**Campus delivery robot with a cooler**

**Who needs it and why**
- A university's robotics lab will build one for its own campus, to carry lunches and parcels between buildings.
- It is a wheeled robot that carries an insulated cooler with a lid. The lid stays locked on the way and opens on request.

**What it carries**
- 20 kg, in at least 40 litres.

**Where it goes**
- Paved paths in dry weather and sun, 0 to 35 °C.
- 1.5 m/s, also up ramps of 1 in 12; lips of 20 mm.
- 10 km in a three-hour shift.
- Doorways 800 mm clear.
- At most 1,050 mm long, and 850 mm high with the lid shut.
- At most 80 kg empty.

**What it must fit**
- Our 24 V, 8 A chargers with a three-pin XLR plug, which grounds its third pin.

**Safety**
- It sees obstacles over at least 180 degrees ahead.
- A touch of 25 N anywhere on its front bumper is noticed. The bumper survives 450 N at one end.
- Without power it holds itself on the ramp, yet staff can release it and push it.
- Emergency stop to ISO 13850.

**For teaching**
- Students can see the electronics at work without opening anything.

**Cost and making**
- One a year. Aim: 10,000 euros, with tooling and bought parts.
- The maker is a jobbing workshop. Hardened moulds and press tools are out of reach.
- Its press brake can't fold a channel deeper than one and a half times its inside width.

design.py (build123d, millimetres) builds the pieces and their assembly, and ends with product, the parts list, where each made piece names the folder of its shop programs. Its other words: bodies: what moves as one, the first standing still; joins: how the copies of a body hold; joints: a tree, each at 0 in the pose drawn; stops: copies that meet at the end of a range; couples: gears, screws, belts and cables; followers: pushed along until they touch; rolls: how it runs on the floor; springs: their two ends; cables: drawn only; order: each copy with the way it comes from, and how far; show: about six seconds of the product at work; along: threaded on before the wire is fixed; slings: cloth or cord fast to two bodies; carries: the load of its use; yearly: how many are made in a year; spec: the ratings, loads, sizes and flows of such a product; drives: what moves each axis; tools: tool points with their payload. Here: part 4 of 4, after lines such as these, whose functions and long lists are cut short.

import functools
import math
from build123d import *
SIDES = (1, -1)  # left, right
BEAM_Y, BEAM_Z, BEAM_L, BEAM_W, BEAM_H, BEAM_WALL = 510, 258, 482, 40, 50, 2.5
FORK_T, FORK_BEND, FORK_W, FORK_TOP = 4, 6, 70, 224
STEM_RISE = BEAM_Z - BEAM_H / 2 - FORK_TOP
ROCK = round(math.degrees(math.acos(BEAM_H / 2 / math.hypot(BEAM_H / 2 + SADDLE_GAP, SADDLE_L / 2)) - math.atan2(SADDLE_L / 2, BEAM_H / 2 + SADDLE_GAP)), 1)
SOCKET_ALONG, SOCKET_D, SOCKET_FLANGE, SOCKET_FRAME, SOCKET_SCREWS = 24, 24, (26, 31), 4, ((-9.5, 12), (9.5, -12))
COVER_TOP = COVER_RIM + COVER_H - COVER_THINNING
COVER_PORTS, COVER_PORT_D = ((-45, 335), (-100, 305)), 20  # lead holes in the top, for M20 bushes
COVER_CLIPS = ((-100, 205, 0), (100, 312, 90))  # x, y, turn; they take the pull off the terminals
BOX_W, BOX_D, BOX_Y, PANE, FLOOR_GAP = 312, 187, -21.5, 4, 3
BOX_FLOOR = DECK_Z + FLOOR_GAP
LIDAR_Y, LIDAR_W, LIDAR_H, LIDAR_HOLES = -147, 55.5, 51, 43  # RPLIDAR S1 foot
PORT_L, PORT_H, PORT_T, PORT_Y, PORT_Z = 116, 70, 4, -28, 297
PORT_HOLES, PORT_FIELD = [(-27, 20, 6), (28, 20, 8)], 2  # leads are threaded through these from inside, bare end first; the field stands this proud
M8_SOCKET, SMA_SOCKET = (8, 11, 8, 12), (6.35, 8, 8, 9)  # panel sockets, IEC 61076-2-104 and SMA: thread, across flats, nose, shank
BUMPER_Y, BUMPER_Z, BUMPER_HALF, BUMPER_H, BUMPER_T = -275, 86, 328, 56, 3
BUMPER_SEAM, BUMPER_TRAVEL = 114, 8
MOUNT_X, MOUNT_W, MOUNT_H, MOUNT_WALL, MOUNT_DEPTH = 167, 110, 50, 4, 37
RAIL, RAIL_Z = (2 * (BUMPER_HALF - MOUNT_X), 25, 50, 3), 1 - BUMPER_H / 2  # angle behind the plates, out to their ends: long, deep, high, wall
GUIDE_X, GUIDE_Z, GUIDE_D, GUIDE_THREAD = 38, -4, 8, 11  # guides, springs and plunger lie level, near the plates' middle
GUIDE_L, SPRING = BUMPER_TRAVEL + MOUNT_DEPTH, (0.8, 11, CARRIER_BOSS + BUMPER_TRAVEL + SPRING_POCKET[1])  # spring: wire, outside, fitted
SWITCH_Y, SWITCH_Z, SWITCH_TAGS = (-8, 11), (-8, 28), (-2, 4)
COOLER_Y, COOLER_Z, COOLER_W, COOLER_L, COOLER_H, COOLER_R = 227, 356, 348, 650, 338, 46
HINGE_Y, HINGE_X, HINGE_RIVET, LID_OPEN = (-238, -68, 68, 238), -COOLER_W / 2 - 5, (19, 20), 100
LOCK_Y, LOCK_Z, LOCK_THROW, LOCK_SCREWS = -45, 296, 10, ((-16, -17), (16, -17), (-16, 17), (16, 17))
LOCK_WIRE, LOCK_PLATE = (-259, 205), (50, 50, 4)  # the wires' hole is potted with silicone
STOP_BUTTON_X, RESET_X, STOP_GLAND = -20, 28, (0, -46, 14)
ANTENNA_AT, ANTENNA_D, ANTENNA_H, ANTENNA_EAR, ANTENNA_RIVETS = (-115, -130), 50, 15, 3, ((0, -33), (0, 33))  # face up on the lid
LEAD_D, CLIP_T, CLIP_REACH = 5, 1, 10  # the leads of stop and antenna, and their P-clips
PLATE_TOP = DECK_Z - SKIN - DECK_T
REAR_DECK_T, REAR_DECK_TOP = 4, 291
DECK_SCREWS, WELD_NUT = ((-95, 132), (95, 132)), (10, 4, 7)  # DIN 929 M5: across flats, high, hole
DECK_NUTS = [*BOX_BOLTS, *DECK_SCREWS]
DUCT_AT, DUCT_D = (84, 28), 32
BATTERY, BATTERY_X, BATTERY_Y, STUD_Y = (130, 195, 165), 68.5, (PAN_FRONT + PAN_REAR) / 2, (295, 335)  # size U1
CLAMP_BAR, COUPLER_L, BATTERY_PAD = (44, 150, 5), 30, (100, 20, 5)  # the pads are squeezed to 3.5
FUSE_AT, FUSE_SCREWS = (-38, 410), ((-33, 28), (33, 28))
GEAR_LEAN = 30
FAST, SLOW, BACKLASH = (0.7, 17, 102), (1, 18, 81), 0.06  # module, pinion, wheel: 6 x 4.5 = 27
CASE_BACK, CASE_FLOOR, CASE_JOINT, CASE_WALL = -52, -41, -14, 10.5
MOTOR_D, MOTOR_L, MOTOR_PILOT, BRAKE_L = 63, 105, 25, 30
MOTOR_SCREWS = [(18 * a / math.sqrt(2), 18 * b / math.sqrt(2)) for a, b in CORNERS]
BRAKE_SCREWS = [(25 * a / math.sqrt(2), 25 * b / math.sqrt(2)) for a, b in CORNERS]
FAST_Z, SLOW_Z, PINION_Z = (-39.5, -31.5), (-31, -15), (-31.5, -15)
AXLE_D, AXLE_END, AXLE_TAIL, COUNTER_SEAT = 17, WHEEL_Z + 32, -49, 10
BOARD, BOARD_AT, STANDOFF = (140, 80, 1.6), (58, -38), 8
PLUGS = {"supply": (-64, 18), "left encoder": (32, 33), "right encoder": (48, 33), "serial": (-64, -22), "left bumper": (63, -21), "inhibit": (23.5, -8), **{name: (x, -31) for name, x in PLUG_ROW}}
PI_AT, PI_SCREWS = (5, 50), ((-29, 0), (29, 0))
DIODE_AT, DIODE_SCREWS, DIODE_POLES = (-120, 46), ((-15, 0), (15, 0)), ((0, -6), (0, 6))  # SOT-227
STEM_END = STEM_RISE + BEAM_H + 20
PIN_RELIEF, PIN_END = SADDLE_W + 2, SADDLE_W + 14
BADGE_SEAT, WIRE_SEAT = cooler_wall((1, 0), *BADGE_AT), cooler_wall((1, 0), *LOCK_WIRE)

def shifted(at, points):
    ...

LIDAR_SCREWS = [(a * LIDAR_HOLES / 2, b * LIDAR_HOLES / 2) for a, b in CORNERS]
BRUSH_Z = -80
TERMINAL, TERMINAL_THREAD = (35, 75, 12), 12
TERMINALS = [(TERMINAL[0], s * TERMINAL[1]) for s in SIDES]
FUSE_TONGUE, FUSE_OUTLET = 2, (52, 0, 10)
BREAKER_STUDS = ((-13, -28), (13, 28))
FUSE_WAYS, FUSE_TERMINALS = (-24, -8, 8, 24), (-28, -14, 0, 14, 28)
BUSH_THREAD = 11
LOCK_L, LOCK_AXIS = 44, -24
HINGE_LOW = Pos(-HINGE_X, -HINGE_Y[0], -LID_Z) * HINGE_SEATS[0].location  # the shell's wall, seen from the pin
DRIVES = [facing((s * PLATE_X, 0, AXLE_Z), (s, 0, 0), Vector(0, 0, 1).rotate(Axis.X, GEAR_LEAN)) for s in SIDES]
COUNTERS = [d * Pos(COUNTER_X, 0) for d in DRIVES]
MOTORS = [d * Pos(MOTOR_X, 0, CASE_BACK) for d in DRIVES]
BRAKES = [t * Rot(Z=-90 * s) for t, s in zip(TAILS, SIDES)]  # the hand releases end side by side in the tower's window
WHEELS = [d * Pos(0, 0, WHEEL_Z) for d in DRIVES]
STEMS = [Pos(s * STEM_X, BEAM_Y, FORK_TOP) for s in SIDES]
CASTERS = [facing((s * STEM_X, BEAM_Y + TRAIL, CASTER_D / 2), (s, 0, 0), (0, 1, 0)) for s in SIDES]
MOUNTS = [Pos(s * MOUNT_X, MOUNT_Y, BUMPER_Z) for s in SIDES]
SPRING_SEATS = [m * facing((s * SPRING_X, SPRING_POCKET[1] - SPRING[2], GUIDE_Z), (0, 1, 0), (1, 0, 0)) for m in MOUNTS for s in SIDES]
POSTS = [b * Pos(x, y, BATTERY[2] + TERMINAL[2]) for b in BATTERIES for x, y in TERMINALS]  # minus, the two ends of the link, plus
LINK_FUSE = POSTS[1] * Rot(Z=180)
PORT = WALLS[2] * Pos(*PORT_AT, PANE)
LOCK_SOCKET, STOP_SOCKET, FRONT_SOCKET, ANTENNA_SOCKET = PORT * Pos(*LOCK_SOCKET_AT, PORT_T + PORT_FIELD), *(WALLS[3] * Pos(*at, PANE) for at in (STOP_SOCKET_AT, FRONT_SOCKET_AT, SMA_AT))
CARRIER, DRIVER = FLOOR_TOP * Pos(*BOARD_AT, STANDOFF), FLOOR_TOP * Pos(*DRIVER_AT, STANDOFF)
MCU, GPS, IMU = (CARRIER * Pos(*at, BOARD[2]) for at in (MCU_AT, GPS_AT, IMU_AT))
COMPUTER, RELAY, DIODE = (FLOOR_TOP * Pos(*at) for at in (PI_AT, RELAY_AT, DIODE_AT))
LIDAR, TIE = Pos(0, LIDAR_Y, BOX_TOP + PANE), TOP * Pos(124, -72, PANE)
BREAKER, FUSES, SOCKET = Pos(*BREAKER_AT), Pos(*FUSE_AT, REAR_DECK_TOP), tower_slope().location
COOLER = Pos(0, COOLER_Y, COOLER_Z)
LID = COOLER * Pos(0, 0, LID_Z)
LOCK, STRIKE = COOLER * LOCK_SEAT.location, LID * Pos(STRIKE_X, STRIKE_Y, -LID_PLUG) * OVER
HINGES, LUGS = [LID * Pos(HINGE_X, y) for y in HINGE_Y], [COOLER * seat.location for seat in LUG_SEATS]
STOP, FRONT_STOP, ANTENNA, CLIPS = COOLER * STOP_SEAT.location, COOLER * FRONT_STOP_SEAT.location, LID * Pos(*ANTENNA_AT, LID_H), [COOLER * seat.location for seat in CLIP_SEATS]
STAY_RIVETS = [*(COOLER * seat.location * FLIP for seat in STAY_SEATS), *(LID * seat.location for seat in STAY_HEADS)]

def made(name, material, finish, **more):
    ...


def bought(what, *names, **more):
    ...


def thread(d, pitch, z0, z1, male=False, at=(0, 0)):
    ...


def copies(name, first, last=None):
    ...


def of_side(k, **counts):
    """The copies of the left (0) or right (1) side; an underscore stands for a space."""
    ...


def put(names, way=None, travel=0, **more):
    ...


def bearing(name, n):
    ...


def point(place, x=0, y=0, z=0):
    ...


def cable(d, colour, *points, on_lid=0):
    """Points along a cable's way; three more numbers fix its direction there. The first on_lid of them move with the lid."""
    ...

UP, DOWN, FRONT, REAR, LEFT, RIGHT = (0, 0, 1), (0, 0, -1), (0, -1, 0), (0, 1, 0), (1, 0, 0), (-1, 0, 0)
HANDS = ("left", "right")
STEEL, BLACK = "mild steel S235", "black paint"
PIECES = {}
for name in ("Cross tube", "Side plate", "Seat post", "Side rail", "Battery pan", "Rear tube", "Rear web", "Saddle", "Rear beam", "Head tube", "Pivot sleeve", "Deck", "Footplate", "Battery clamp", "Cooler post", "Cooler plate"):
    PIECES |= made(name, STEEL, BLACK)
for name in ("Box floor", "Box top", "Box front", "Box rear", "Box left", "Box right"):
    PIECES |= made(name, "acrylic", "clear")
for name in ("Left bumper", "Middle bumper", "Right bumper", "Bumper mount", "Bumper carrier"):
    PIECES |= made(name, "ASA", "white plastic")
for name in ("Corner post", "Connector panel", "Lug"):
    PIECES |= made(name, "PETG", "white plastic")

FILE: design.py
for entry in (
    made("Rear deck", STEEL, BLACK, threads=[thread(4, 0.7, REAR_DECK_T, 0, at=at) for at in shifted(FUSE_AT, FUSE_SCREWS)]),
    *(made(name, "structural steel S355", BLACK) for name in ("Left fork leg", "Right fork leg")),
    made("Caster stem", "alloy steel 42CrMo4", BLACK, threads=[thread(12, 1.75, STEM_END, STEM_RISE + BEAM_H + 1, True)]),
    made("Pivot pin", "stainless steel 303", "stainless steel", threads=[thread(8, 1.25, PIN_END, PIN_RELIEF, True)]),
    made("Gearbox housing", "aluminium 6061-T6", "aluminium"), made("Gearbox cover", "aluminium 6061-T6", "aluminium"),
    made("Axle", "alloy steel 42CrMo4", "steel", threads=[thread(12, 1.75, AXLE_END, 84.15, True)]),
    *(made(name, "case-hardening steel 16MnCr5", "steel") for name in ("Axle gear", "Counter gear", "Countershaft")),
    made("Wheel hub", "aluminium 6061-T6", "aluminium"), made("Inner rim", "aluminium 6061-T6", BLACK),
    made("Caster hub", "acetal (POM)", "black plastic"), made("Axle spacer", "aluminium 6061-T6", "aluminium"), made("Bearing spacer", "aluminium 6061-T6", "aluminium"),
    *(made(name, "aluminium 6061-T6", "aluminium") for name in ("Stem spacer", "Brace spacer")), made("Floor spacer", "acetal (POM)", "white plastic"),
    made("Post sleeve", "stainless steel 303", "stainless steel"), made("Stud plate", "stainless steel 304", "stainless steel"), made("Strike", "stainless steel 304", "stainless steel"),
    made("Shroud", "ASA", "#141416 plastic"), made("Battery cover", "ASA", "#1c1c1e plastic"),
    made("Cooler shell", "HDPE", "#d9531a plastic"), made("Cooler liner", "HDPE", "white plastic"), made("Lid", "HDPE", "white plastic"),
    made("Handle", "PA12", "black plastic"), made("Name plate", "PETG", "black plastic"), made("Left support", "PETG", "grey plastic"), made("Right support", "PETG", "grey plastic"),
    made("Bumper rail", "aluminium 6063-T6", "aluminium"), made("Lock plate", STEEL, "zinc steel", threads=[thread(3, 0.5, LOCK_PLATE[2], 0, at=at) for at in LOCK_SCREWS]),
    made("Bumper spring", "stainless steel 304", "stainless steel"), made("Carrier board", "FR4", "green plastic"), made("Magnet holder", "brass C360", "brass"),

    bought("brushed DC motor 24 V 180 W 5000 rpm, 63 mm, four-pole, pinion shaft", "Motor stator", finish=BLACK, material="steel", grams=1350,
           threads=[thread(4, 0.7, 0, -12, at=at) for at in MOTOR_SCREWS] + [thread(4, 0.7, -MOTOR_L, 12 - MOTOR_L, at=at) for at in BRAKE_SCREWS]),
    bought("brushed DC motor 24 V 180 W 5000 rpm, 63 mm, four-pole, pinion shaft", "Motor rotor", finish="steel", material="steel", grams=620),
    bought("spring-applied disc brake 24 V 0.28 A 0.8 N m with latching hand release and its microswitch", "Brake body", finish="dark grey paint", material="steel", grams=480),
    bought("spring-applied disc brake 24 V 0.28 A 0.8 N m with latching hand release and its microswitch", "Brake disc", finish="grey plastic", grams=25),
    bought("magnetic encoder module 3.3 V, 12 bit", "Encoder", finish="black plastic", grams=15),
    bought("diametrically magnetised NdFeB disc magnet 6 x 2.5", "Encoder magnet", finish="chrome", grams=0.5), bought("ISO2338 4x12", "Dowel"),
    bought("parallel key DIN 6885 A 6x6x14", "Gear key", finish="steel", material="steel C45", grams=4), bought("parallel key DIN 6885 A 5x5x25", "Hub key", finish="steel", material="steel C45", grams=5),
    bought("shaft seal DIN 3760 20x35x7", "Axle seal", finish="black rubber", material="rubber NBR", grams=8),
    bought("BEARING 608", "Counter bearing inner", "Counter bearing outer", "Caster bearing inner", "Caster bearing outer"),
    bought("BEARING 6001", "Tail bearing inner", "Tail bearing outer", "Stem bearing inner", "Stem bearing outer"), bought("BEARING 6004", "Axle bearing inner", "Axle bearing outer"),
    bought("foam-filled tyre 250 x 76 for a 5 inch split rim", "Drive tyre", finish="#8d8b84 rubber", material="rubber", grams=1900),
    bought("solid ribbed caster tyre 200 x 50", "Caster tyre", finish="#85837a rubber", material="rubber", grams=650),
    bought("rubber blanking plug for a 32 mm hole", "Hub cap", finish="black rubber", material="rubber EPDM", grams=5),
    bought("flanged sintered bronze bush 12x16x15", "Pivot bush", finish="bronze", material="sintered bronze", grams=12),
    bought("shim washer DIN 988 12x18x1", "Stem shim", finish="steel", material="steel", grams=1),
    bought("support washer DIN 988 17x24x1.5", "Support washer", finish="steel", material="spring steel", grams=3),
    bought("weld nut DIN 929 M5", "Weld nut", finish=BLACK, material="steel", grams=2, threads=[thread(5, 0.8, WELD_NUT[1], -0.7)]),
    bought("corner brace 20x20x15", "Corner brace", finish="zinc steel", material="steel", grams=8),
    bought("sealed lead-acid battery 12 V 34 Ah, size U1", "Battery", finish="dark grey plastic", grams=10500, threads=[thread(6, 1, BATTERY[2] + TERMINAL[2], BATTERY[2] + TERMINAL[2] - TERMINAL_THREAD, at=at) for at in TERMINALS]),
    bought("battery-post fuse holder with MIDI fuse 70 A 58 V", "Battery fuse", finish="black plastic", grams=45),
    bought("self-adhesive EPDM foam strip 20 x 5", "Battery pad", finish="black rubber", material="foam", grams=2),
    bought("coupling nut DIN 6334 M6x30", "Coupling nut", finish="zinc steel", material="steel", grams=14, threads=[thread(6, 1, 0, COUPLER_L)]),
    bought("male conduit bush M20x1.5", "Cover bushing", finish="black plastic", material="PA6", grams=2, threads=[thread(COVER_PORT_D, 1.5, 0, -BUSH_THREAD, True)]),
    bought("lock nut M20x1.5", "Bushing nut", finish="black plastic", material="PA6", grams=1, threads=[thread(COVER_PORT_D, 1.5, 0, 5)]),
    bought("snap-in blanking plug for a 20 mm hole", "Fill plug", finish="black plastic", material="PA6", grams=1), bought("snap bushing for a 32 mm hole", "Duct bushing", finish="black plastic", material="PA6", grams=3),
    bought("snap bushing for a 25 mm hole", "Feed bushing", finish="black plastic", material="PA6", grams=2), bought("self-adhesive flat cable clip 22 x 7.5", "Cable clip", finish="black plastic", material="PA6", grams=2),
    bought("blade fuse block with negative bus, 4 separate ways, 32 V, with 5 A and 10 A fuses", "Fuse block", finish="black plastic", grams=110),
    bought("surface-mount circuit breaker 50 A 48 V with trip button and reset lever", "Breaker", finish="black plastic", grams=130),
    bought("XLR charging socket, 3 pins, 16 A", "Charge socket", finish="black plastic", grams=25),
    bought("fixing frame for a D-size XLR socket, two M3", "Socket frame", finish="zinc steel", material="steel", grams=8, threads=[thread(3, 0.5, SOCKET_FRAME, 0, at=at) for at in SOCKET_SCREWS]),
    *(bought("control station IP65 with latching emergency stop switch, normally closed, and reset button, 24 V 2 A", name, finish=f"{colour} plastic", grams=grams)
      for name, colour, grams in (("Stop box", "yellow", 150), ("Stop button", "red", 45), ("Reset button", "blue", 25))),
    *(bought("control station IP65 with latching emergency stop switch, normally closed, 24 V 2 A", name, finish=f"{colour} plastic", grams=grams)
      for name, colour, grams in (("Front stop box", "yellow", 150), ("Front stop button", "red", 45))),
    *(bought(f"M8 panel socket, {poles} poles, 30 V 3 A", name, finish=f"{colour} plastic", grams=5, threads=[thread(M8_SOCKET[0], 1, 0, -M8_SOCKET[3], True)]) for name, poles, colour in (("Lock socket", 2, "white"), ("Stop socket", 3, "black"), ("Front stop socket", 4, "grey"))),
    bought("panel nut M8x1", "Socket nut", finish="brass", material="brass C360", grams=1, threads=[thread(M8_SOCKET[0], 1, 0, 3)]),
    bought("SMA bulkhead socket", "Antenna socket", finish="brass", material="brass C360", grams=4, threads=[thread(SMA_SOCKET[0], 0.7, 0, -SMA_SOCKET[3], True)]),
    bought("SMA panel nut 1/4-36", "Antenna socket nut", finish="brass", material="brass C360", grams=0.5, threads=[thread(SMA_SOCKET[0], 0.7, 0, 2.5)]),
    bought("nylon P-clip for 5 mm cable", "Lead clip", finish="black plastic", material="PA6", grams=1),
    bought("push-in rubber buffer 28 x 6 x 4.5 for a 3 mm hole", "Lid pad", finish="black rubber", material="rubber EPDM", grams=0.8),
    bought("double-sided foam mounting tape 50 x 3", "Mounting tape", finish="black rubber", material="foam", grams=4),
    bought("USB power bank 5 V 3 A 20 Ah with protection and thermistor", "Power bank", finish="#15171c plastic", grams=380),
    bought("plunger limit switch 5 A, normally closed, opens within 1 mm, 7.5 mm overtravel", "Bumper switch", finish="black plastic", grams=7),
    bought("plunger limit switch 5 A, normally closed, opens within 1 mm, 7.5 mm overtravel", "Switch plunger", finish="red plastic", grams=1),
    bought("shoulder screw ISO 7379 8x45 M6", "Guide screw", finish="stainless steel", material="stainless steel 304", grams=25, threads=[thread(6, 1, -GUIDE_L, -GUIDE_L - GUIDE_THREAD, True)]),
    bought("nylon spacer 5.3x14x3", "Box spacer", finish="white plastic", material="PA6", grams=1),
    bought("hexagon standoff M3x8, tapped through", "Standoff", finish="brass", material="brass C360", grams=1, threads=[thread(3, 0.5, 0, STANDOFF)]),
    bought("ESP32 DevKitC module 5 V on socket strips", "Microcontroller", finish="black plastic", grams=14),
    bought("NEO-M9N satellite receiver module 3.3 V on a socket strip", "Satellite receiver", finish="red plastic", grams=12),
    bought("BNO085 inertial module 3.3 V on socket strips", "Inertial module", finish="black plastic", grams=4),
    bought("two-channel brushed motor driver 7 to 35 V, 30 A, serial", "Motor driver", finish="#1d3a2a plastic", grams=160),
    bought("Raspberry Pi computer 5 V 2.5 A in a clear case", "Computer", finish="#8c8794 plastic", grams=95, threads=[thread(3, 0.5, 0, 6, at=at) for at in PI_SCREWS]),
    bought("power relay 80 A, coil 24 V 0.1 A", "Contactor", finish="black plastic", grams=60), bought("power diode 100 A 200 V, SOT-227", "Return diode", finish="black plastic", grams=30),
    bought("RPLIDAR S1 planar lidar sensor 5 V 0.5 A", "Lidar", finish="#0c0c0e plastic", grams=105, threads=[thread(2.5, 0.45, 0, 6, at=at) for at in LIDAR_SCREWS]),
    bought("GNSS puck antenna with ground plane and fixing ears, IP67", "Antenna", finish="black plastic", grams=60), bought("self-adhesive cable tie mount 20 mm", "Tie mount", finish="black plastic", grams=1),
    bought("two-part polyurethane pour foam, 35 kg/m3", "Insulation", finish="#e8dfb8 plastic", material="foam", grams=600),
    bought("wide washer 6.4x30x1.5", "Cooler washer", finish="stainless steel", material="stainless steel 304", grams=8),
    bought("solenoid lock 24 V 0.35 A, spring-thrown bolt, 10 mm, with release knob", "Lock case", finish="zinc steel", material="steel", grams=130),
    bought("solenoid lock 24 V 0.35 A, spring-thrown bolt, 10 mm, with release knob", "Lock bolt", finish="steel", material="steel", grams=17),
    bought("torque hinge 1.1 N m, 56 mm", "Hinge base", "Hinge leaf", finish="stainless steel", material="stainless steel 304", grams=45),
    bought("polyester webbing strap 20 x 1, 330 between its eyelets", "Stay", finish="black fabric", material="fabric", grams=9),
    bought("anodised tri-fold blind rivet 4 mm, grip 1 to 7", "Hinge rivet", "Strike rivet", "Stay rivet", "Stop box rivet", "Clip rivet", "Antenna rivet", finish="aluminium", material="aluminium 5052-H32", grams=1, set=True),
    bought("anodised tri-fold blind rivet 4 mm, grip 5 to 12", "Handle rivet", finish="aluminium", material="aluminium 5052-H32", grams=1, set=True),

    # Screws that go into tapped holes, weld nuts and inserts carry a locking patch, which their names leave out
    bought("ISO4762 M4x16", "Motor screw"), bought("ISO4762 M4x20", "Gearbox screw"), bought("ISO4762 M4x35", "Brake screw"), bought("ISO4762 M8x35", "Rim bolt", finish="blackened steel"),
    bought("ISO4017 M8x20", "Gearbox bolt"), bought("ISO4017 M8x25", "Footplate bolt"), bought("ISO4017 M8x60", "Post bolt"), bought("ISO4017 M8x80", "Caster bolt"), bought("ISO4017 M6x45", "Cooler bolt"), bought("ISO4017 M6x10", "Terminal bolt"),
    bought("ISO7380 M5x12", "Shroud screw"), bought("ISO7380 M5x20", "Box bolt"), bought("ISO7380 M5x35", "Caster hub screw", "Mount screw"), bought("ISO7380 M5x60", "Brace screw"), bought("ISO7380 M6x16", "Support screw"),
    bought("ISO7045 M2.5x8", "Lidar screw"), bought("ISO7045 M3x5", "Board screw"), bought("ISO7045 M3x6", "Name plate screw"), bought("ISO7045 M3x8", "Encoder screw", "Floor screw", "Top screw"),
    bought("ISO7045 M3x10", "Socket screw", "Lock screw"), bought("ISO7045 M3x12", "Contactor screw", "Diode screw"), bought("ISO7045 M3x14", "Panel screw"),
    bought("ISO7045 M4x8", "Fuse block screw"), bought("ISO7045 M4x16", "Lug screw"), bought("ISO7045 M4x20", "Breaker screw"),
    bought("TAPPING 2.9x25", "Switch screw"), bought("ROD M6x230", "Battery stud"),
    bought("ISO10511 M3", "Panel nut", "Contactor nut", "Diode nut"), bought("ISO10511 M4", "Breaker nut", "Lug nut"), bought("ISO7040 M5", "Brace nut", "Caster hub nut", "Mount nut"), bought("ISO7040 M6", "Pan nut", "Cover nut", "Cooler nut"),
    bought("ISO7040 M8", "Caster nut", "Footplate nut", "Post nut", "Pivot nut"), bought("ISO7040 M12", "Axle nut", "Stem nut"),
    bought("ISO7089 M4", "Lug washer"), bought("ISO7089 M5", "Shroud washer", "Box washer", "Mount washer"), bought("ISO7089 M8", "Gearbox washer", "Pivot washer", "Post washer"), bought("ISO7089 M12", "Axle washer", "Stem washer"),
    bought("INSERT M3x4", "Name plate insert"), bought("INSERT M3x5", "Post insert"), bought("INSERT M6x10", "Carrier insert", "Support insert"),
):
    PIECES |= entry

BODIES = {"frame": ["Cross tube-1"],
          "beam": ["Rear beam-1", "Pivot sleeve-1", *copies("Head tube", 1, 2), *copies("Pivot bush", 1, 2), *(c for n in ("Stem bearing outer", "Corner brace", "Brace spacer", "Brace screw", "Brace nut") for c in copies(n, 1, 4))],
          "lid": ["Lid-1", "Handle-1", "Strike-1", "Antenna-1", *copies("Antenna rivet", 1, 2), *copies("Handle rivet", 1, 2), *copies("Strike rivet", 1, 2), *copies("Hinge leaf", 1, 4), *copies("Hinge rivet", 9, 16), *copies("Stay rivet", 3, 4)],
          "lock bolt": ["Lock bolt-1"]}
# MIG welds on the steel, the weld nuts included; the liner's flange is hot-gas welded to the shell
WELDS = [("Seat post-1", "Cross tube-1"), ("Seat post-1", "Deck-1"), ("Battery pan-1", "Rear tube-1"), ("Pivot sleeve-1", "Rear beam-1"), ("Cooler post-1", "Cooler plate-1"), ("Cooler liner-1", "Cooler shell-1"),
         *((c, "Deck-1") for c in copies("Weld nut", 1, len(DECK_NUTS)))]

SNAPPED = [("Duct bushing-1", "Box floor-1"), ("Feed bushing-1", "Box right-1"), ("Fill plug-1", "Cooler shell-1"), *((c, "Cooler liner-1") for c in copies("Lid pad", 1, 4))]
PRESSED = [*((c, "Corner post-%d" % (k % 4 + 1)) for k, c in enumerate(copies("Post insert", 1, 8))), *((c, "Name plate-1") for c in copies("Name plate insert", 1, 2))]
# These come with their own adhesive; the bumpers are bonded with methacrylate, the magnets and their holders with retaining compound
GLUED = [("Mounting tape-1", "Footplate-1"), ("Mounting tape-1", "Power bank-1"), ("Tie mount-1", "Box top-1"),
         *((c, "Battery cover-1") for c in copies("Cable clip", 1, 2)), *((c, "Battery pan-1") for c in copies("Battery pad", 1, 6))]
# Only the modules' socket strips are soldered, and the modules pull out of them
SOLDERED = [(f"{name}-1", "Carrier board-1") for name in ("Microcontroller", "Satellite receiver", "Inertial module")]
# The beam has no drive: the ground turns it. The lid's four hinges together hold it, with 4.4 N m against its 2.9, and its two stays end its range.
JOINTS = [{"name": "beam rock", "type": "hinge", "on": "frame", "moves": "beam", "at": [0, BEAM_Y, BEAM_Z], "axis": [0, 1, 0], "range": [-ROCK, ROCK], "holds_by": "load"},
          {"name": "lock", "type": "slide", "on": "frame", "moves": "lock bolt", "at": point(LOCK, LOCK_L / 2, 0, LOCK_AXIS), "axis": [0, -1, 0], "range": [0, LOCK_THROW]},
          {"name": "lid", "type": "hinge", "on": "frame", "moves": "lid", "at": point(LID, HINGE_X), "axis": [0, -1, 0], "range": [0, LID_OPEN], "after": {"lock": LOCK_THROW}, "holds_by": ["Hinge base-1", "Hinge leaf-1"]}]
STOPS = [{"joint": "beam rock", "at": s * ROCK, "between": ["Rear beam-1", "Saddle-1"]} for s in SIDES]
STOPS += [{"joint": "lid", "at": 0, "between": ["Lid-1", "Cooler liner-1"]}]
STOPS += [{"joint": "lock", "at": at, "between": ["Lock bolt-1", "Lock case-1"]} for at in (0, LOCK_THROW)]
COUPLES, FOLLOWERS, SPRINGS, DRIVEN, GROUPS = [], [], [], [], []

for k, (hand, s) in enumerate(zip(HANDS, SIDES)):
    one = lambda name: f"{name}-{k + 1}"
    two = lambda name: copies(name, 2 * k + 1, 2 * k + 2)
    out, inward, radial = (s, 0, 0), (-s, 0, 0), Vector(0, 0, 1).rotate(Axis.X, GEAR_LEAN)
    support = f"{hand.capitalize()} support-1"
    plates = [["Left bumper-1"], ["Middle bumper-1", "Right bumper-1"]][k]
    BODIES |= {f"{hand} wheel": of_side(k, Axle=1, Axle_gear=1, Gear_key=1, Tail_bearing_inner=1, Axle_bearing_inner=1, Magnet_holder=1, Encoder_magnet=1, Support_washer=1, Hub_key=1, Drive_tyre=1, Wheel_hub=1, Inner_rim=1, Rim_bolt=4, Axle_washer=1, Axle_nut=1, Hub_cap=1),
               f"{hand} countershaft": of_side(k, Countershaft=1, Counter_gear=1, Counter_bearing_inner=2),
               f"{hand} rotor": of_side(k, Motor_rotor=1, Brake_disc=1),
               f"{hand} fork": of_side(k, Left_fork_leg=1, Right_fork_leg=1, Caster_stem=1, Stem_bearing_inner=2, Stem_spacer=1, Stem_shim=1, Stem_washer=1, Stem_nut=1, Caster_bearing_inner=2, Bearing_spacer=1, Axle_spacer=2, Caster_bolt=1, Caster_nut=1),
               f"{hand} caster": of_side(k, Caster_tyre=1, Caster_hub=2, Caster_hub_screw=4, Caster_hub_nut=4, Caster_bearing_outer=2),
               f"{hand} bumper": of_side(k, Bumper_carrier=1, Bumper_rail=1, Carrier_insert=2, Guide_screw=2) + plates,
               f"{hand} plunger": [one("Switch plunger")]}
    WELDS += [(one("Side plate"), "Cross tube-1"), (one("Side plate"), "Deck-1"), (one("Side rail"), "Cross tube-1"), (one("Side rail"), "Battery pan-1"), (one("Rear web"), "Rear tube-1"), (one("Rear web"), "Cross tube-1"), (one("Rear web"), "Battery pan-1"), (one("Rear web"), "Saddle-1"),
              (one("Rear web"), "Rear deck-1"), (one("Head tube"), "Rear beam-1"), (one("Left fork leg"), one("Right fork leg")),
              (one("Caster stem"), one("Left fork leg")), (one("Caster stem"), one("Right fork leg"))]
    PRESSED += [(one("Axle seal"), one("Gearbox cover")), (one("Tail bearing inner"), one("Axle")), (one("Axle bearing inner"), one("Axle")),
                (one("Counter gear"), one("Countershaft")), *((c, one("Countershaft")) for c in two("Counter bearing inner")),
                *((c, one("Gearbox housing")) for c in two("Dowel")), (one("Hub cap"), one("Wheel hub")), (one("Pivot bush"), "Pivot sleeve-1"), *((c, one("Head tube")) for c in two("Stem bearing outer")),
                *zip(two("Caster bearing outer"), two("Caster hub")), *((c, one("Bumper carrier")) for c in two("Carrier insert")), *((c, support) for c in two("Support insert"))]
    GLUED += [(one("Encoder magnet"), one("Magnet holder")), (one("Magnet holder"), one("Axle")), *((c, one("Bumper rail")) for c in (one("Bumper carrier"), *plates))]
    hinge = lambda name, on, moves, at, axis: {"name": f"{hand} {name}", "type": "hinge", "on": on, "moves": f"{hand} {moves}", "at": at, "axis": axis}
    JOINTS += [hinge("wheel", "frame", "wheel", point(WHEELS[k]), [1, 0, 0]), hinge("countershaft", "frame", "countershaft", point(COUNTERS[k], z=SLOW_Z[0]), [1, 0, 0]), hinge("rotor", "frame", "rotor", point(MOTORS[k]), [1, 0, 0]),
               hinge("swivel", "beam", "fork", point(STEMS[k], z=BEAM_Z - FORK_TOP), [0, 0, 1]), hinge("caster", f"{hand} fork", "caster", point(CASTERS[k]), [1, 0, 0]),
               {"name": f"{hand} bumper", "type": "slide", "on": "frame", "moves": f"{hand} bumper", "at": point(MOUNTS[k], z=GUIDE_Z), "axis": [0, 1, 0], "range": [0, BUMPER_TRAVEL]},
               {"name": f"{hand} switch", "type": "slide", "on": "frame", "moves": f"{hand} plunger", "at": point(MOUNTS[k], 0, SWITCH_Y[0], GUIDE_Z), "axis": [0, 1, 0], "range": [0, BUMPER_TRAVEL + 0.5]}]
    STOPS += [{"joint": f"{hand} bumper", "at": 0, "between": [two("Guide screw")[0], one("Bumper mount")]}, {"joint": f"{hand} bumper", "at": BUMPER_TRAVEL, "between": [one("Bumper carrier"), one("Bumper mount")]}]
    COUPLES += [{"follows": f"{hand} countershaft", "drive": f"{hand} wheel", "ratio": -SLOW[2] / SLOW[1], "between": [one("Countershaft"), one("Axle gear")]},
                {"follows": f"{hand} rotor", "drive": f"{hand} countershaft", "ratio": -FAST[2] / FAST[1], "between": [one("Motor rotor"), one("Counter gear")]}]
    FOLLOWERS += [{"joint": f"{hand} switch", "between": [one("Switch plunger"), one("Bumper carrier")], "toward": -1}]
    SPRINGS += [{"copy": c, "from": [f"{hand} bumper", point(g)], "to": ["frame", point(g, z=SPRING[2])]} for c, g in zip(two("Bumper spring"), SPRING_SEATS[2 * k:])]
    # 180 W at 5000 rpm is 0.34 N m; 27:1 at 92% gives 8.5 N m, and the driver's 30 A gives 28 N m
    DRIVEN += [{"joint": f"{hand} wheel", "by": [one("Motor stator"), one("Motor rotor")], "rated": 8.5, "peak": 28, "speed": 1110, "brake": True}]
    GROUPS += [
        {"group": f"{hand} countershaft", "steps": [put(one("Countershaft")), put(one("Counter gear"), inward, 25), put(bearing("Counter", 2 * k + 1), inward, 15), put(bearing("Counter", 2 * k + 2), out, 15)]},
        {"group": f"{hand} axle", "steps": [put(one("Axle")), put(one("Gear key"), radial, 15), put(one("Axle gear"), out, 140), put(bearing("Axle", k + 1), out, 125), put(bearing("Tail", k + 1), inward, 15),
                                            put(one("Magnet holder"), inward, 10), put(one("Encoder magnet"), inward, 10)]},
        {"group": f"{hand} gear train", "steps": [put(f"@{hand} axle"), put(f"@{hand} countershaft", radial, 45)]},
        {"group": f"{hand} gearbox cover", "steps": [put(one("Gearbox cover")), put(one("Axle seal"), inward, 25)]},
        {"group": f"{hand} gearmotor", "steps": [
            put(one("Gearbox housing")), put(two("Dowel"), out, 15), put([one("Motor stator"), one("Motor rotor")], inward, 30), put(of_side(k, Motor_screw=4), out, 55), put(f"@{hand} gear train", out, 50),
            put(f"@{hand} gearbox cover", out, 125), put(of_side(k, Gearbox_screw=6), out, 30), put([one("Brake body"), one("Brake disc")], inward, 20), put(of_side(k, Brake_screw=4), inward, 45),
            put(one("Encoder"), inward, 15), put(two("Encoder screw"), inward, 15), put(one("Support washer"), out, 60), put(one("Hub key"), radial, 15)]},
        {"group": f"{hand} wheel", "steps": [put(one("Wheel hub")), put(one("Drive tyre"), inward, 70), put(one("Inner rim"), inward, 45), put(of_side(k, Rim_bolt=4), out, 60)]},
        {"group": f"{hand} fork", "steps": [put(one("Left fork leg")), put(one("Right fork leg"), RIGHT, 15), put(one("Caster stem"), UP, 15)]},
        *({"group": f"caster half {n}", "steps": [put(f"Caster hub-{n}"), put(bearing("Caster", n), way, 20)]} for n, way in ((2 * k + 1, out), (2 * k + 2, inward))),
        {"group": f"{hand} caster", "steps": [put(f"@caster half {2 * k + 1}"), put(one("Caster tyre"), inward, 50), put(one("Bearing spacer"), inward, 40), put(f"@caster half {2 * k + 2}", inward, 35),
                                              put(of_side(k, Caster_hub_screw=4), out, 50), put(of_side(k, Caster_hub_nut=4), inward, 20), put(two("Axle spacer")[0], out, 20), put(two("Axle spacer")[1], inward, 20)]},
        {"group": f"{hand} bumper plate", "steps": [put(one("Bumper carrier")), put(two("Carrier insert"), REAR, 15), put(one("Bumper rail"), FRONT, 25), put(plates, FRONT, 10)]},
        {"group": f"{hand} bumper", "steps": [put(one("Bumper mount")), put([one("Bumper switch"), one("Switch plunger")], UP, 45), put(two("Switch screw"), LEFT, 30),
                                              put(two("Bumper spring"), FRONT, 30), put(f"@{hand} bumper plate", FRONT, 30), put(two("Guide screw"), REAR, 60)]},
        {"group": f"{hand} support", "steps": [put(support), put(two("Support insert")[0], DOWN, 15), put(two("Support insert")[1], UP, 15)]}]

normal, against = (lambda place, way=way: [round(way * v, 4) for v in Plane(place).z_dir] for way in SIDES)
ORDER = [
    put("Cross tube-1"), put("Seat post-1", UP, 20), put(copies("Side rail", 1, 2), REAR, 20), put("Battery pan-1", UP, 60), put("Side plate-1", LEFT, 20), put("Side plate-2", RIGHT, 20),
    {"group": "deck", "steps": [put("Deck-1"), put(copies("Weld nut", 1, 6), DOWN, 10)]}, put("@deck", UP, 120),
    put("Rear tube-1", REAR, 20), put(copies("Rear web", 1, 2), REAR, 300), put("Saddle-1", REAR, 20), put("Rear deck-1", UP, 20),
    *GROUPS,
    *(step for k, (hand, s) in enumerate(zip(HANDS, SIDES)) for step in (
        put(f"@{hand} gearmotor", DOWN, 200), put(of_side(k, Gearbox_washer=4), (s, 0, 0), 10), put(of_side(k, Gearbox_bolt=4), (s, 0, 0), 30),
        put(f"@{hand} wheel", (s, 0, 0), 90), put(of_side(k, Axle_washer=1), (s, 0, 0), 35), put(of_side(k, Axle_nut=1), (s, 0, 0), 35), put(of_side(k, Hub_cap=1), (s, 0, 0), 15))),
    {"group": "beam", "steps": [
        put("Rear beam-1"), put(copies("Head tube", 1, 2), UP, 60), put("Pivot sleeve-1", REAR, 50), put("Pivot bush-1", REAR, 20), put("Pivot bush-2", FRONT, 20),
        *(put(bearing("Stem", n), DOWN, 15) for n in (1, 3)), put(copies("Stem spacer", 1, 2), UP, 50), *(put(bearing("Stem", n), UP, 15) for n in (2, 4)),
        put(copies("Corner brace", 1, 4), UP, 10), put(copies("Brace spacer", 1, 4), DOWN, 55), put(copies("Brace screw", 1, 4), DOWN, 70), put(copies("Brace nut", 1, 4), UP, 25),
        put("@left fork", DOWN, 90), put("@right fork", DOWN, 90), *(put(copies(name, 1, 2), UP, 30) for name in ("Stem shim", "Stem washer", "Stem nut")),
        *(step for k, (hand, s) in enumerate(zip(HANDS, SIDES)) for step in (
            put(f"@{hand} caster", DOWN, 130), put(of_side(k, Caster_bolt=1), (s, 0, 0), 90), put(of_side(k, Caster_nut=1), (-s, 0, 0), 20)))]},
    put("@beam", DOWN, 60), put("Pivot pin-1", REAR, 80), put("Pivot washer-1", FRONT, 25), put("Pivot nut-1", FRONT, 25),
    put(copies("Battery pad", 1, 6), UP, 40), put(copies("Battery", 1, 2), UP, 260), put("Battery fuse-1", UP, 20), put(copies("Terminal bolt", 1, 4), UP, 20),
    put("Battery clamp-1", UP, 50), put(copies("Battery stud", 1, 2), UP, 240), put(copies("Pan nut", 1, 2), DOWN, 15), put(copies("Coupling nut", 1, 2), UP, 60),
    {"group": "battery cover", "steps": [put("Battery cover-1"), put(copies("Cover bushing", 1, 2), UP, 15), put(copies("Bushing nut", 1, 2), DOWN, 165), put(copies("Cable clip", 1, 2), UP, 10)]},
    put("@battery cover", UP, 220), put("Stud plate-1", UP, 25), put(copies("Cover nut", 1, 2), UP, 25),
    put("Fuse block-1", UP, 20), put(copies("Fuse block screw", 1, 2), UP, 50),
    {"group": "shroud", "steps": [put("Shroud-1"), put("Breaker-1", UP, 20), put(copies("Breaker screw", 1, 2), UP, 45), put(copies("Breaker nut", 1, 2), DOWN, 20),
                                  put("Charge socket-1", normal(SOCKET), 30), put("Socket frame-1", against(SOCKET), 25), put(copies("Socket screw", 1, 2), normal(SOCKET), 15)]},
    put("@shroud", UP, 260), put(copies("Shroud washer", 1, 2), UP, 10), put(copies("Shroud screw", 1, 2), UP, 20),
    put("Footplate-1", FRONT, 80), *(step for k, s in enumerate(SIDES) for step in (put(of_side(k, Footplate_bolt=2), (-s, 0, 0), 35), put(of_side(k, Footplate_nut=2), (s, 0, 0), 25))),
    put("@left bumper", FRONT, 85), put("@right bumper", FRONT, 85), put(copies("Mount screw", 1, 8), UP, 40), put(copies("Mount washer", 1, 8), DOWN, 15), put(copies("Mount nut", 1, 8), DOWN, 15),
    put("Mounting tape-1", UP, 10), put("Power bank-1", UP, 30),
    *({"group": f"post {n}", "steps": [put(f"Corner post-{n}"), put(f"Post insert-{n}", DOWN, 15), put(f"Post insert-{n + 4}", UP, 15)]} for n in range(1, 5)),
    {"group": "left wall", "steps": [put("Box left-1"), put("Connector panel-1", LEFT, 15), put(copies("Panel screw", 1, 4), LEFT, 20), put(copies("Panel nut", 1, 4), RIGHT, 10), put("Lock socket-1", LEFT, 20), put("Socket nut-1", RIGHT, 15)]},
    {"group": "right wall", "steps": [put("Box right-1"), put(["Stop socket-1", "Front stop socket-1", "Antenna socket-1"], RIGHT, 20), put(["Socket nut-2", "Socket nut-3", "Antenna socket nut-1"], LEFT, 15)]},
    {"group": "box", "steps": [
        put("Box floor-1"), *(put(f"@post {n}", UP, 20) for n in range(1, 5)), put(copies("Standoff", 1, 8), UP, 15), put("Computer-1", UP, 20), put(copies("Floor screw", 1, 14), DOWN, 15),
        put(["Contactor-1", "Return diode-1"], UP, 20), put(["Contactor screw-1", *copies("Diode screw", 1, 2)], DOWN, 15), put(["Contactor nut-1", *copies("Diode nut", 1, 2)], UP, 45),
        put(["Carrier board-1", "Motor driver-1"], UP, 90), put(copies("Board screw", 1, 8), UP, 30),
        put(["Microcontroller-1", "Satellite receiver-1", "Inertial module-1"], UP, 80), put(["Box front-1", "Box rear-1"], UP, 100), put("@left wall", UP, 100), put("@right wall", UP, 100), put("Feed bushing-1", RIGHT, 15)]},
    put(copies("Box spacer", 1, 4), UP, 10), put("@box", UP, 60), put(copies("Box washer", 1, 4), UP, 95), put(copies("Box bolt", 1, 4), UP, 110), put("Duct bushing-1", UP, 110),
    {"group": "box top", "steps": [put("Box top-1"), put("Lidar-1", UP, 15), put(copies("Lidar screw", 1, 4), DOWN, 15), put("Tie mount-1", UP, 10)]},
    put("@box top", UP, 30), put(copies("Top screw", 1, 4), UP, 15),
    {"group": "cooler post", "steps": [put("Cooler plate-1"), put("Cooler post-1", DOWN, 20)]},
    {"group": "name plate", "steps": [put("Name plate-1"), put(copies("Name plate insert", 1, 2), against(BADGE_SEAT.location), 10)]},
    {"group": "liner", "steps": [put("Cooler liner-1"), put("Lock plate-1", normal(LOCK), 15), put(["Lock case-1", "Lock bolt-1"], RIGHT, 30), put(copies("Lock screw", 1, 4), against(LOCK), 45)]},
    {"group": "cooler", "steps": [
        put("Cooler shell-1"), put("@name plate", LEFT, 15), put(copies("Name plate screw", 1, 2), against(BADGE_SEAT.location), 15),
        *(put(f"{name}-{n}", way(at), 30) for n, at in enumerate(LUGS, 1) for name, way in (("Lug", normal), ("Lug screw", normal), ("Lug washer", against), ("Lug nut", against))),
        put(copies("Floor spacer", 1, 6), UP, 340), put("@liner", UP, 330),
        put("@cooler post", DOWN, 20), put("@left support", DOWN, 20), put("@right support", DOWN, 20), put(copies("Cooler washer", 1, 6), UP, 320), put(copies("Cooler bolt", 1, 6), UP, 360), put(copies("Cooler nut", 1, 4), DOWN, 20),
        # Bolted and welded, with its rivet holes taped over, the cooler is turned over and foamed through its floor until foam shows at the vents
        put("Insulation-1", in_place="poured"), put("Fill plug-1", DOWN, 15), put(copies("Lid pad", 1, 4), UP, 10),
        *(put(f"{name}-{n}", normal(at), 40) for n, at in enumerate(STAY_RIVETS[:2], 1) for name in ("Stay", "Stay rivet")),
        put(["Stop box-1", "Stop button-1", "Reset button-1"], normal(STOP), 20), put(copies("Stop box rivet", 1, 4), normal(STOP), 60),
        put(["Front stop box-1", "Front stop button-1"], normal(FRONT_STOP), 20), put(copies("Stop box rivet", 5, 8), normal(FRONT_STOP), 60),
        *(put(f"{name}-{n}", normal(at), 20) for n, at in enumerate(CLIPS, 1) for name in ("Lead clip", "Clip rivet"))]},
    put("@cooler", UP, 150), put("Post sleeve-1", LEFT, 55), put("Post washer-1", LEFT, 10), put("Post bolt-1", LEFT, 70), put("Post washer-2", RIGHT, 20), put("Post nut-1", RIGHT, 25), put(copies("Support screw", 1, 2), DOWN, 25),
    {"group": "lid", "steps": [put("Lid-1"), put(["Handle-1", "Antenna-1"], UP, 15), put([*copies("Handle rivet", 1, 2), *copies("Antenna rivet", 1, 2)], UP, 25), put("Strike-1", DOWN, 15), put(copies("Strike rivet", 1, 2), DOWN, 20)]},
    put("@lid", UP, 80, aside={"Lock bolt-1": [0, -LOCK_THROW, 0]}),
    *(put([f"Hinge base-{n}", f"Hinge leaf-{n}"], RIGHT, 20) for n in (1, 2, 3, 4)), put(copies("Hinge rivet", 1, 8), normal(HINGE_LOW), 20), put(copies("Hinge rivet", 9, 16), RIGHT, 20),
    put(copies("Stay rivet", 3, 4), DOWN, 20)]  # these two are set with the lid open

# Supply rails
#   24 V, 50 A: two U1 batteries, a 70 A fuse on the post of their link -> breaker, which is also the main switch -> contactor -> motor driver (30 A a channel).
#   A diode across the contactor takes the motors' current back to the batteries when it opens.
#   24 V, 5 A: breaker -> fuse block -> carrier board, which makes 5 V (microcontroller) and 3.3 V (receiver, inertial module, encoders), 3 A each.
#   24 V, 10 A: charging socket -> fuse block -> batteries, so that the robot is charged switched off.
#   24 V, 1.2 A, armed: carrier board -> the switches of both brake releases -> front stop button -> rear stop button -> a relay that holds itself once the reset button has picked it up.
#   A released brake, a stop button or a charger's plug, which grounds the socket's third pin, drops the relay, and only the reset button arms the robot again.
#   5 V, 3 A: power bank -> computer -> lidar.
# Who drives or reads what
#   Motors: one channel of the driver each, by 2 x 2.5 mm2. The driver takes serial commands from the microcontroller; the armed rail precharges it through 47 ohm.
#   Contactor coil (0.1 A): armed rail, by a MOSFET. Both brakes (0.28 A each, by 4 x 0.34 mm2 with their switches): armed rail, by a second MOSFET; a zener drops the coils fast.
#   So the motors take the load before the brakes lift, and slow the robot before they close. The microcontroller reads the armed rail, and the driver's voltage, which shows a welded contactor.
#   The lidar sets the speed: 1.5 m/s with 1.5 m free ahead of the bumper, evenly less below that, and a stand at 0.2 m. The bumpers feel what it can't see: when a switch opens, the robot brakes on its motors and backs off.
#   Encoders (an I2C bus each), receiver and inertial module (a UART each), bumper switches: inputs of the microcontroller. Lock: a third MOSFET. Lidar and microcontroller: USB of the computer.
# A cable of several cores is drawn to one of its terminals, and plugs, ring lugs and cable ties are left out
PLUG = {name: point(CARRIER, *at, BOARD[2]) for name, at in PLUGS.items()}
SCREW_TERMINAL = {name: point(DRIVER, x, 32, 17.6) for name, x in (("left", 24), ("minus", 6), ("plus", -6), ("right", -24))}
POLE = {name: POSTS[k].position for name, k in (("minus", 0), ("link", 2), ("plus", 3))}
FUSED = dict(zip(("breaker", "battery", "minus", "charger", "board"), (point(FUSES, x, -27, 9) for x in FUSE_TERMINALS)))
STUD = [point(BREAKER, *at, 19) for at in BREAKER_STUDS]
BLADE = [point(RELAY, *at) for at in ((-10, 0, 48), (10, 0, 48), (0, -11, 47), (0, 11, 47))]
TAG = [[point(m, 0, y, SWITCH_Z[1] + 6) for y in SWITCH_TAGS] for m in MOUNTS]
LOCK_PORT = COOLER * WIRE_SEAT.location


def drop(at, pin=0):
    """The end of a lead that comes down on its terminal, or on one pin of a plug."""
    return (at[0] + 1.25 * pin, at[1], at[2], *DOWN)


def duct(x, y):
    return [(DUCT_AT[0] + x, DUCT_AT[1] + y, z, *UP) for z in (PLATE_TOP - 4, BOX_FLOOR + PANE + 4)]


def clipped(n, across, way):
    """A lead's place in one of the clips on the battery cover."""
    x, y, turn = COVER_CLIPS[n]
    return (*point(Pos(x, y, COVER_TOP) * Rot(Z=turn), across, 0, 5.25), *way)


def lugged(pole, way):
    """The start of a lead that leaves a battery's terminal level."""
    return (*point(Pos(POLE[pole] + Vector(way) * 7)), *way)


def bushed(n, x, y, lean):
    """A lead's place in one of the battery cover's bushes, and how it leans there."""
    return (COVER_PORTS[n][0] + x, COVER_PORTS[n][1] + y, COVER_TOP - 4, *Vector(*lean, 1).normalized())


def looped(n, way):
    """A lead's way through one of the cooler's P-clips, along the clip's y or against it."""
    return [(*point(CLIPS[n], CLIP_REACH, way * y, LEAD_D / 2 + CLIP_T), *Plane(CLIPS[n]).y_dir * way) for y in (-6, 6)]


def port(u, v):
    return [(*point(PORT, u, v, z), *RIGHT) for z in (PORT_T + PORT_FIELD, -PANE - 2)]


def plugged(socket, sizes):
    """The end of a lead that is plugged into a panel socket."""
    return (*point(socket, z=sizes[2] - 2), *against(socket))


def behind(socket, sizes):
    """The start of a panel socket's own lead."""
    return (*point(socket, z=-sizes[3]), *against(socket))


def twin(pin, *points):
    """One core of a pair that runs side by side."""
    return [(x + 0.6 * pin, y + 0.6 * pin, z + 0.6 * pin, *way) for x, y, z, *way in points]


OUTLET = [(*point(m, -38, 0, BRUSH_Z), *-Plane(m).x_dir) for m in MOTORS]
BRAKE_OUTLET = [(*point(b * Rot(Z=-GEAR_LEAN * s), 30, 0, -15), *REAR) for b, s in zip(BRAKES, SIDES)]
CABLES = [
    cable(6, "black", lugged("link", LEFT), (-45, 192, 282, *LEFT), (20, 192, 285, *LEFT), point(LINK_FUSE, *FUSE_OUTLET)),
    cable(6, "red", lugged("plus", FRONT), bushed(1, -3, 0, (-0.1, -0.3)), (-106, 277, 323), (-107, 233, 306), clipped(0, -7, FRONT), (-127, 135, 300), (-179, 70, 295), (-222, 36, 299), STUD[1]),
    cable(6, "red", STUD[0], (-244, -51, 300), (-205, -47, 293), (-165, -48, 295), (-133, -40, 297), (-115, -7, 331), (-98, 14, 329), drop(BLADE[0])),
    cable(6, "red", (*BLADE[1], *UP), (-80, -12, 335), drop(SCREW_TERMINAL["plus"])),
    cable(5, "red", (*point(DIODE, *DIODE_POLES[0], 12), *UP), (-121, 18, 305, *UP), (-104, 19, 322, *LEFT), drop(BLADE[0])),
    cable(5, "red", (*point(DIODE, *DIODE_POLES[1], 12), *UP), (-118, 33, 308), (-90, 33, 331), drop(BLADE[1])),
    cable(6, "black", lugged("minus", RIGHT), (50, 326, 275), (0, 315, 275), (-86, 311, 276), bushed(1, 3, -2, (0, -0.3)), (-98, 283, 323), (-100, 235, 306), clipped(0, 0, FRONT), (-118, 135, 303), (-169, 76, 303), (-195, 20, 304), (-180, -22, 301),
          (-151, -34, 300), (-122, -42, 323), (-83, -37, 324),
          drop(SCREW_TERMINAL["minus"])),
    cable(6, "red", STUD[0], (-244, -49, 316), (-209, -31, 313), (-197, 45, 312), (-160, 94, 310), (-110, 134, 308), clipped(0, 7, REAR), (-89, 251, 304), (-76, 310, 313), (-67, 357, 329), drop(FUSED["breaker"])),
    cable(6, "red", lugged("plus", LEFT), (-66, 337, 272), bushed(0, -2, -3, (0.1, -0.1)), (-51, 354, 326), drop(FUSED["battery"])),
    cable(3.5, "black", lugged("minus", RIGHT), (50, 348, 276), (0, 347, 275), (-24, 338, 276), bushed(0, 3, 0, (-0.15, 0.2)), (-39, 360, 323), drop(FUSED["minus"])),
    cable(7, "black", (*FUSED["board"], *UP), (6, 371, 329), (42, 335, 311), (74, 315, 304), clipped(1, 0, LEFT), (134, 311, 303), (166, 315, 278), (185, 305, 241), (196, 265, 214), (200, 210, 228), (199, 149, 261), (203, 61, 290), (194, 17, 313), *port(28, 20),
          (81, -6, 323), (19, -30, 321), drop(PLUG["supply"])),
    cable(5, "black", (*FUSED["charger"], *UP), (-44, 374, 338), (-110, 360, 322), (-154, 340, 296), (-172, 310, 256), (-178, 220, 205), (-165, 140, 180), (-60, 50, 160), (-2, -40, 148), (*point(SOCKET, -3, 0, -20), *normal(SOCKET))),
    cable(2.5, "black", (*point(SOCKET, 3, 0, -20), *against(SOCKET)), (4, -45, 156), (30, 20, 166), (72, 32, 200), *duct(2, 0), (85, 0, 326), (82, -52, 314), drop(PLUG["inhibit"])),

    cable(7, "black", OUTLET[0], (71, 26, 161), *duct(-6, -6), (56, 9, 304), (1, -4, 310), (-40, -18, 311), drop(SCREW_TERMINAL["left"])),
    cable(7, "black", OUTLET[1], (-41, 12, 138), (32, 33, 178), *duct(-6, 6), (56, 42, 309), (-20, 55, 326), (-92, 55, 329), (-118, 19, 327), drop(SCREW_TERMINAL["right"])),
    cable(4.5, "grey", BRAKE_OUTLET[0], (40, 11, 204), (71, 18, 210), *duct(4, -9), (71, 5, 311), (33, -55, 314), drop(PLUG["left brake"], -2)),
    cable(4.5, "grey", BRAKE_OUTLET[1], (-7, 14, 201), (63, 32, 195), *duct(4, 9), (68, 25, 320), (18, -57, 323), drop(PLUG["right brake"], -2)),
    cable(4, "black", (*point(DRIVES[0], z=CASE_BACK - 12), *RIGHT), (102, 26, 144), *duct(10, -3), (96, 12, 301), drop(PLUG["left encoder"])),
    cable(4, "black", (*point(DRIVES[1], z=CASE_BACK - 12), *LEFT), (-18, 30, 138), (84, 36, 176), *duct(10, 3), (104, 14, 304), drop(PLUG["right encoder"])),
    cable(LEAD_D, "black", (*point(STOP, *STOP_GLAND), *DOWN), *looped(0, -1), (0, 535, 395), (0, 520, 357), (0, 480, 349), *looped(1, -1), (-22, 385, 348), (-90, 345, 348), *looped(2, -1),
          (-122, 200, 345), (-160, 105, 338), (-204, 56, 330), plugged(STOP_SOCKET, M8_SOCKET)),
    cable(3.5, "red", behind(STOP_SOCKET, M8_SOCKET), (-105, 42, 338), (-20, 22, 336), (30, -58, 326), drop(PLUG["stop"])),
    cable(LEAD_D, "black", (*point(FRONT_STOP, *STOP_GLAND), *DOWN), *looped(5, -1), (-14, -84, 384), (-48, -88, 369), (-100, -94, 365), (-150, -97, 361), (-190, -90, 350), (-208, -74, 337), plugged(FRONT_SOCKET, M8_SOCKET)),
    cable(2, "red", behind(FRONT_SOCKET, M8_SOCKET), (-133, -38, 331), (-134, 4, 314), (*point(STOP_SOCKET, z=-M8_SOCKET[3]), *normal(STOP_SOCKET))),  # puts the front button in series with the rear one

    cable(2.5, "red", (*PLUG["serial"], *UP), (-14, -90, 290), (-60, -99, 298), drop(point(DRIVER, 0, -34, 10.6))),
    cable(1.6, "red", (*drop(PLUG["coil"], -2)[:3], *UP), (38, -86, 294), (-10, -60, 304), (-56, 4, 322), drop(BLADE[2])),
    cable(1.6, "black", (*PLUG["coil"], *UP), (41, -83, 296), (-10, -56, 305), (-54, 26, 322), drop(BLADE[3])),
    cable(1.6, "orange", (*drop(PLUG["coil"], 2)[:3], *UP), (44, -81, 298), (-10, -52, 307), (-50, 12, 322), drop(BLADE[1])),
    cable(3.5, "black", point(MCU, 0, -27, 14), (65, -95, 284), (65, -105, 303), (64, -70, 331), (105, 9, 332), (113, 50, 297), (80, 52, 273), point(COMPUTER, 43, 19, 14)),
    cable(2, "black", point(GPS, 27, -7, 15.8), (142, -52, 290), (134, -38, 326), (60, -20, 340), (-60, 6, 341), (-120, 4, 334), (*point(ANTENNA_SOCKET, z=-SMA_SOCKET[3]), *RIGHT)),
    cable(LEAD_D, "black", (*point(ANTENNA, -ANTENNA_D / 2 + 0.5, 0, 6), *RIGHT), (-175, 94, 740), (-209, 82, 669), *looped(3, -1), *looped(4, -1), (-176, 52, 395), (-202, 24, 350), plugged(ANTENNA_SOCKET, SMA_SOCKET), on_lid=2),

    cable(4.5, "black", point(LIDAR, LIDAR_W / 2, 20, 12), (61, -118, 368), (97, -106, 363), point(TIE, 6, 0, 5.3), (160, -80, 364), (185, -48, 370), (205, -22, 358), (212, -6, 329), (200, 2, 302), *port(34, -10), (110, 8, 282), (72, 8, 272),
          point(COMPUTER, 43, -19, 14)),
    cable(4, "black", (-14, -205, 106), (30, -205, 111), (59, -199, 131), (91, -190, 155), (136, -180, 166), (190, -170, 173), (215, -152, 193), (211, -100, 233), (206, -52, 260), (195, -27, 268), *port(0, -9),
          (90, -36, 296), (9, -33, 299), (-22, -26, 278), (*point(COMPUTER, -30, -28, 12), *REAR)),
    *(cable(1.6, colour, *twin(pin, (*point(LOCK, 0, -12, -18), *DOWN), (127, 150, 610), (132, 70, 596), (122, -8, 574), (*point(LOCK_PORT, z=-33), *LEFT), (*point(LOCK_PORT, z=1), *LEFT), point(LOCK_PORT, 0, -18, 9), (170, -30, 480), (164, -23, 391), (165, -15, 367),
                               (170, 4, 335), (182, 30, 322), (215, 48, 301), (222, 44, 283), (212, -2, 268), (204, -61, 254), (192, -89, 248), (181, -84, 258), (183, -72, 281), plugged(LOCK_SOCKET, M8_SOCKET)))
      for pin, colour in zip(SIDES, ("orange", "brown"))),
    cable(3, "orange", behind(LOCK_SOCKET, M8_SOCKET), (120, -72, 300), (88, -86, 304), drop(PLUG["lock"])),
    cable(1.6, "yellow", TAG[0][0], (159, -253, 127), (144, -250, 123), (134, -245, 139), (148, -235, 155), (167, -225, 142), (175, -220, 119), (203, -204, 142), (184, -181, 162), (139, -165, 171), (163, -140, 190), (187, -113, 231),
          (188, -82, 251), (180, -62, 295), *port(-28, 21), (126, -72, 312), drop(PLUG["left bumper"], -1)),
    cable(1.6, "orange", TAG[0][1], (158, -245, 128), (139, -240, 130), (146, -234, 144), (166, -221, 127), (186, -210, 110), (164, -204, 138), (200, -198, 145), (190, -179, 169), (157, -150, 187), (172, -123, 214), (182, -84, 254),
          (176, -60, 293), *port(-28, 19), (128, -71, 308), drop(PLUG["left bumper"], 1)),
    cable(1.6, "yellow", TAG[1][0], (-159, -248, 128), (-135, -238, 115), (-71, -238, 103), (16, -235, 107), (55, -215, 120), (74, -190, 162), (99, -180, 174), (147, -165, 168), (167, -140, 192), (190, -112, 232), (190, -78, 254),
          (182, -57, 296), *port(-26, 21), (96, -80, 316), drop(PLUG["right bumper"], -1)),
    cable(1.6, "orange", TAG[1][1], (-159, -240, 127), (-135, -232, 108), (-71, -232, 99), (10, -226, 104), (42, -195, 140), (58, -185, 159), (112, -175, 151), (149, -158, 163), (166, -133, 194), (184, -108, 232), (186, -74, 256),
          (178, -55, 293), *port(-26, 19), (98, -79, 312), drop(PLUG["right bumper"], 1))]

product = {
    "name": "Cooler-carrying wheeled delivery robot", "yearly": 1,
    "pieces": PIECES, "bodies": BODIES,
    "joins": [[*pair, how] for pairs, how in ((WELDS, "weld"), (PRESSED, "press"), (SNAPPED, "snap"), (GLUED, "glue"), (SOLDERED, "solder")) for pair in pairs],
    "joints": JOINTS, "stops": STOPS, "couples": COUPLES, "followers": FOLLOWERS, "springs": SPRINGS, "slings": [[c, "frame", "lid"] for c in copies("Stay", 1, 2)],
    # The solenoid only draws the bolt; its spring throws it, and the strike rides over its ramp as the lid shuts
    "drives": DRIVEN + [{"joint": "lock", "by": ["Lock case-1", "Lock bolt-1"], "rated": 5, "peak": 8, "speed": 100}],
    "rolls": {"along": [0, -1, 0], "wheels": [[f"{hand} {joint}", f"{tyre}-{k + 1}"] for joint, tyre in (("wheel", "Drive tyre"), ("caster", "Caster tyre")) for k, hand in enumerate(HANDS)]},
    "tools": [{"on": "Cooler liner-1", "at": [0, COOLER_Y, COOLER_Z + 150], "payload_kg": 20}],
    "carries": [{"on": ["Cooler liner-1"], "newtons": 200}],
    "cables": CABLES, "order": ORDER,
    "show": [{"move": {"roll": 700}, "seconds": 2}, {"move": {"left bumper": BUMPER_TRAVEL, "right bumper": BUMPER_TRAVEL}, "seconds": 0.3},
             {"move": {"roll": 550, "left bumper": 0, "right bumper": 0, "left swivel": 180, "right swivel": -180}, "seconds": 1.2},
             {"move": {"lock": LOCK_THROW}, "seconds": 0.3}, {"move": {"lid": LID_OPEN}, "seconds": 1.3}, {"move": {"lid": 0}, "seconds": 1.1}, {"move": {"lock": 0}, "seconds": 0.3}],
    "spec": {"size": [656, 930, 772], "grams": 70000, "volts": 24, "watts": 480,
             "loads": [{"joint": "left wheel", "newton_metres": 28}, {"on": "Left bumper-1", "newtons": 450, "way": REAR, "at": [MOUNT_X + RAIL[0] / 2, BUMPER_Y, BUMPER_Z]}]},
}
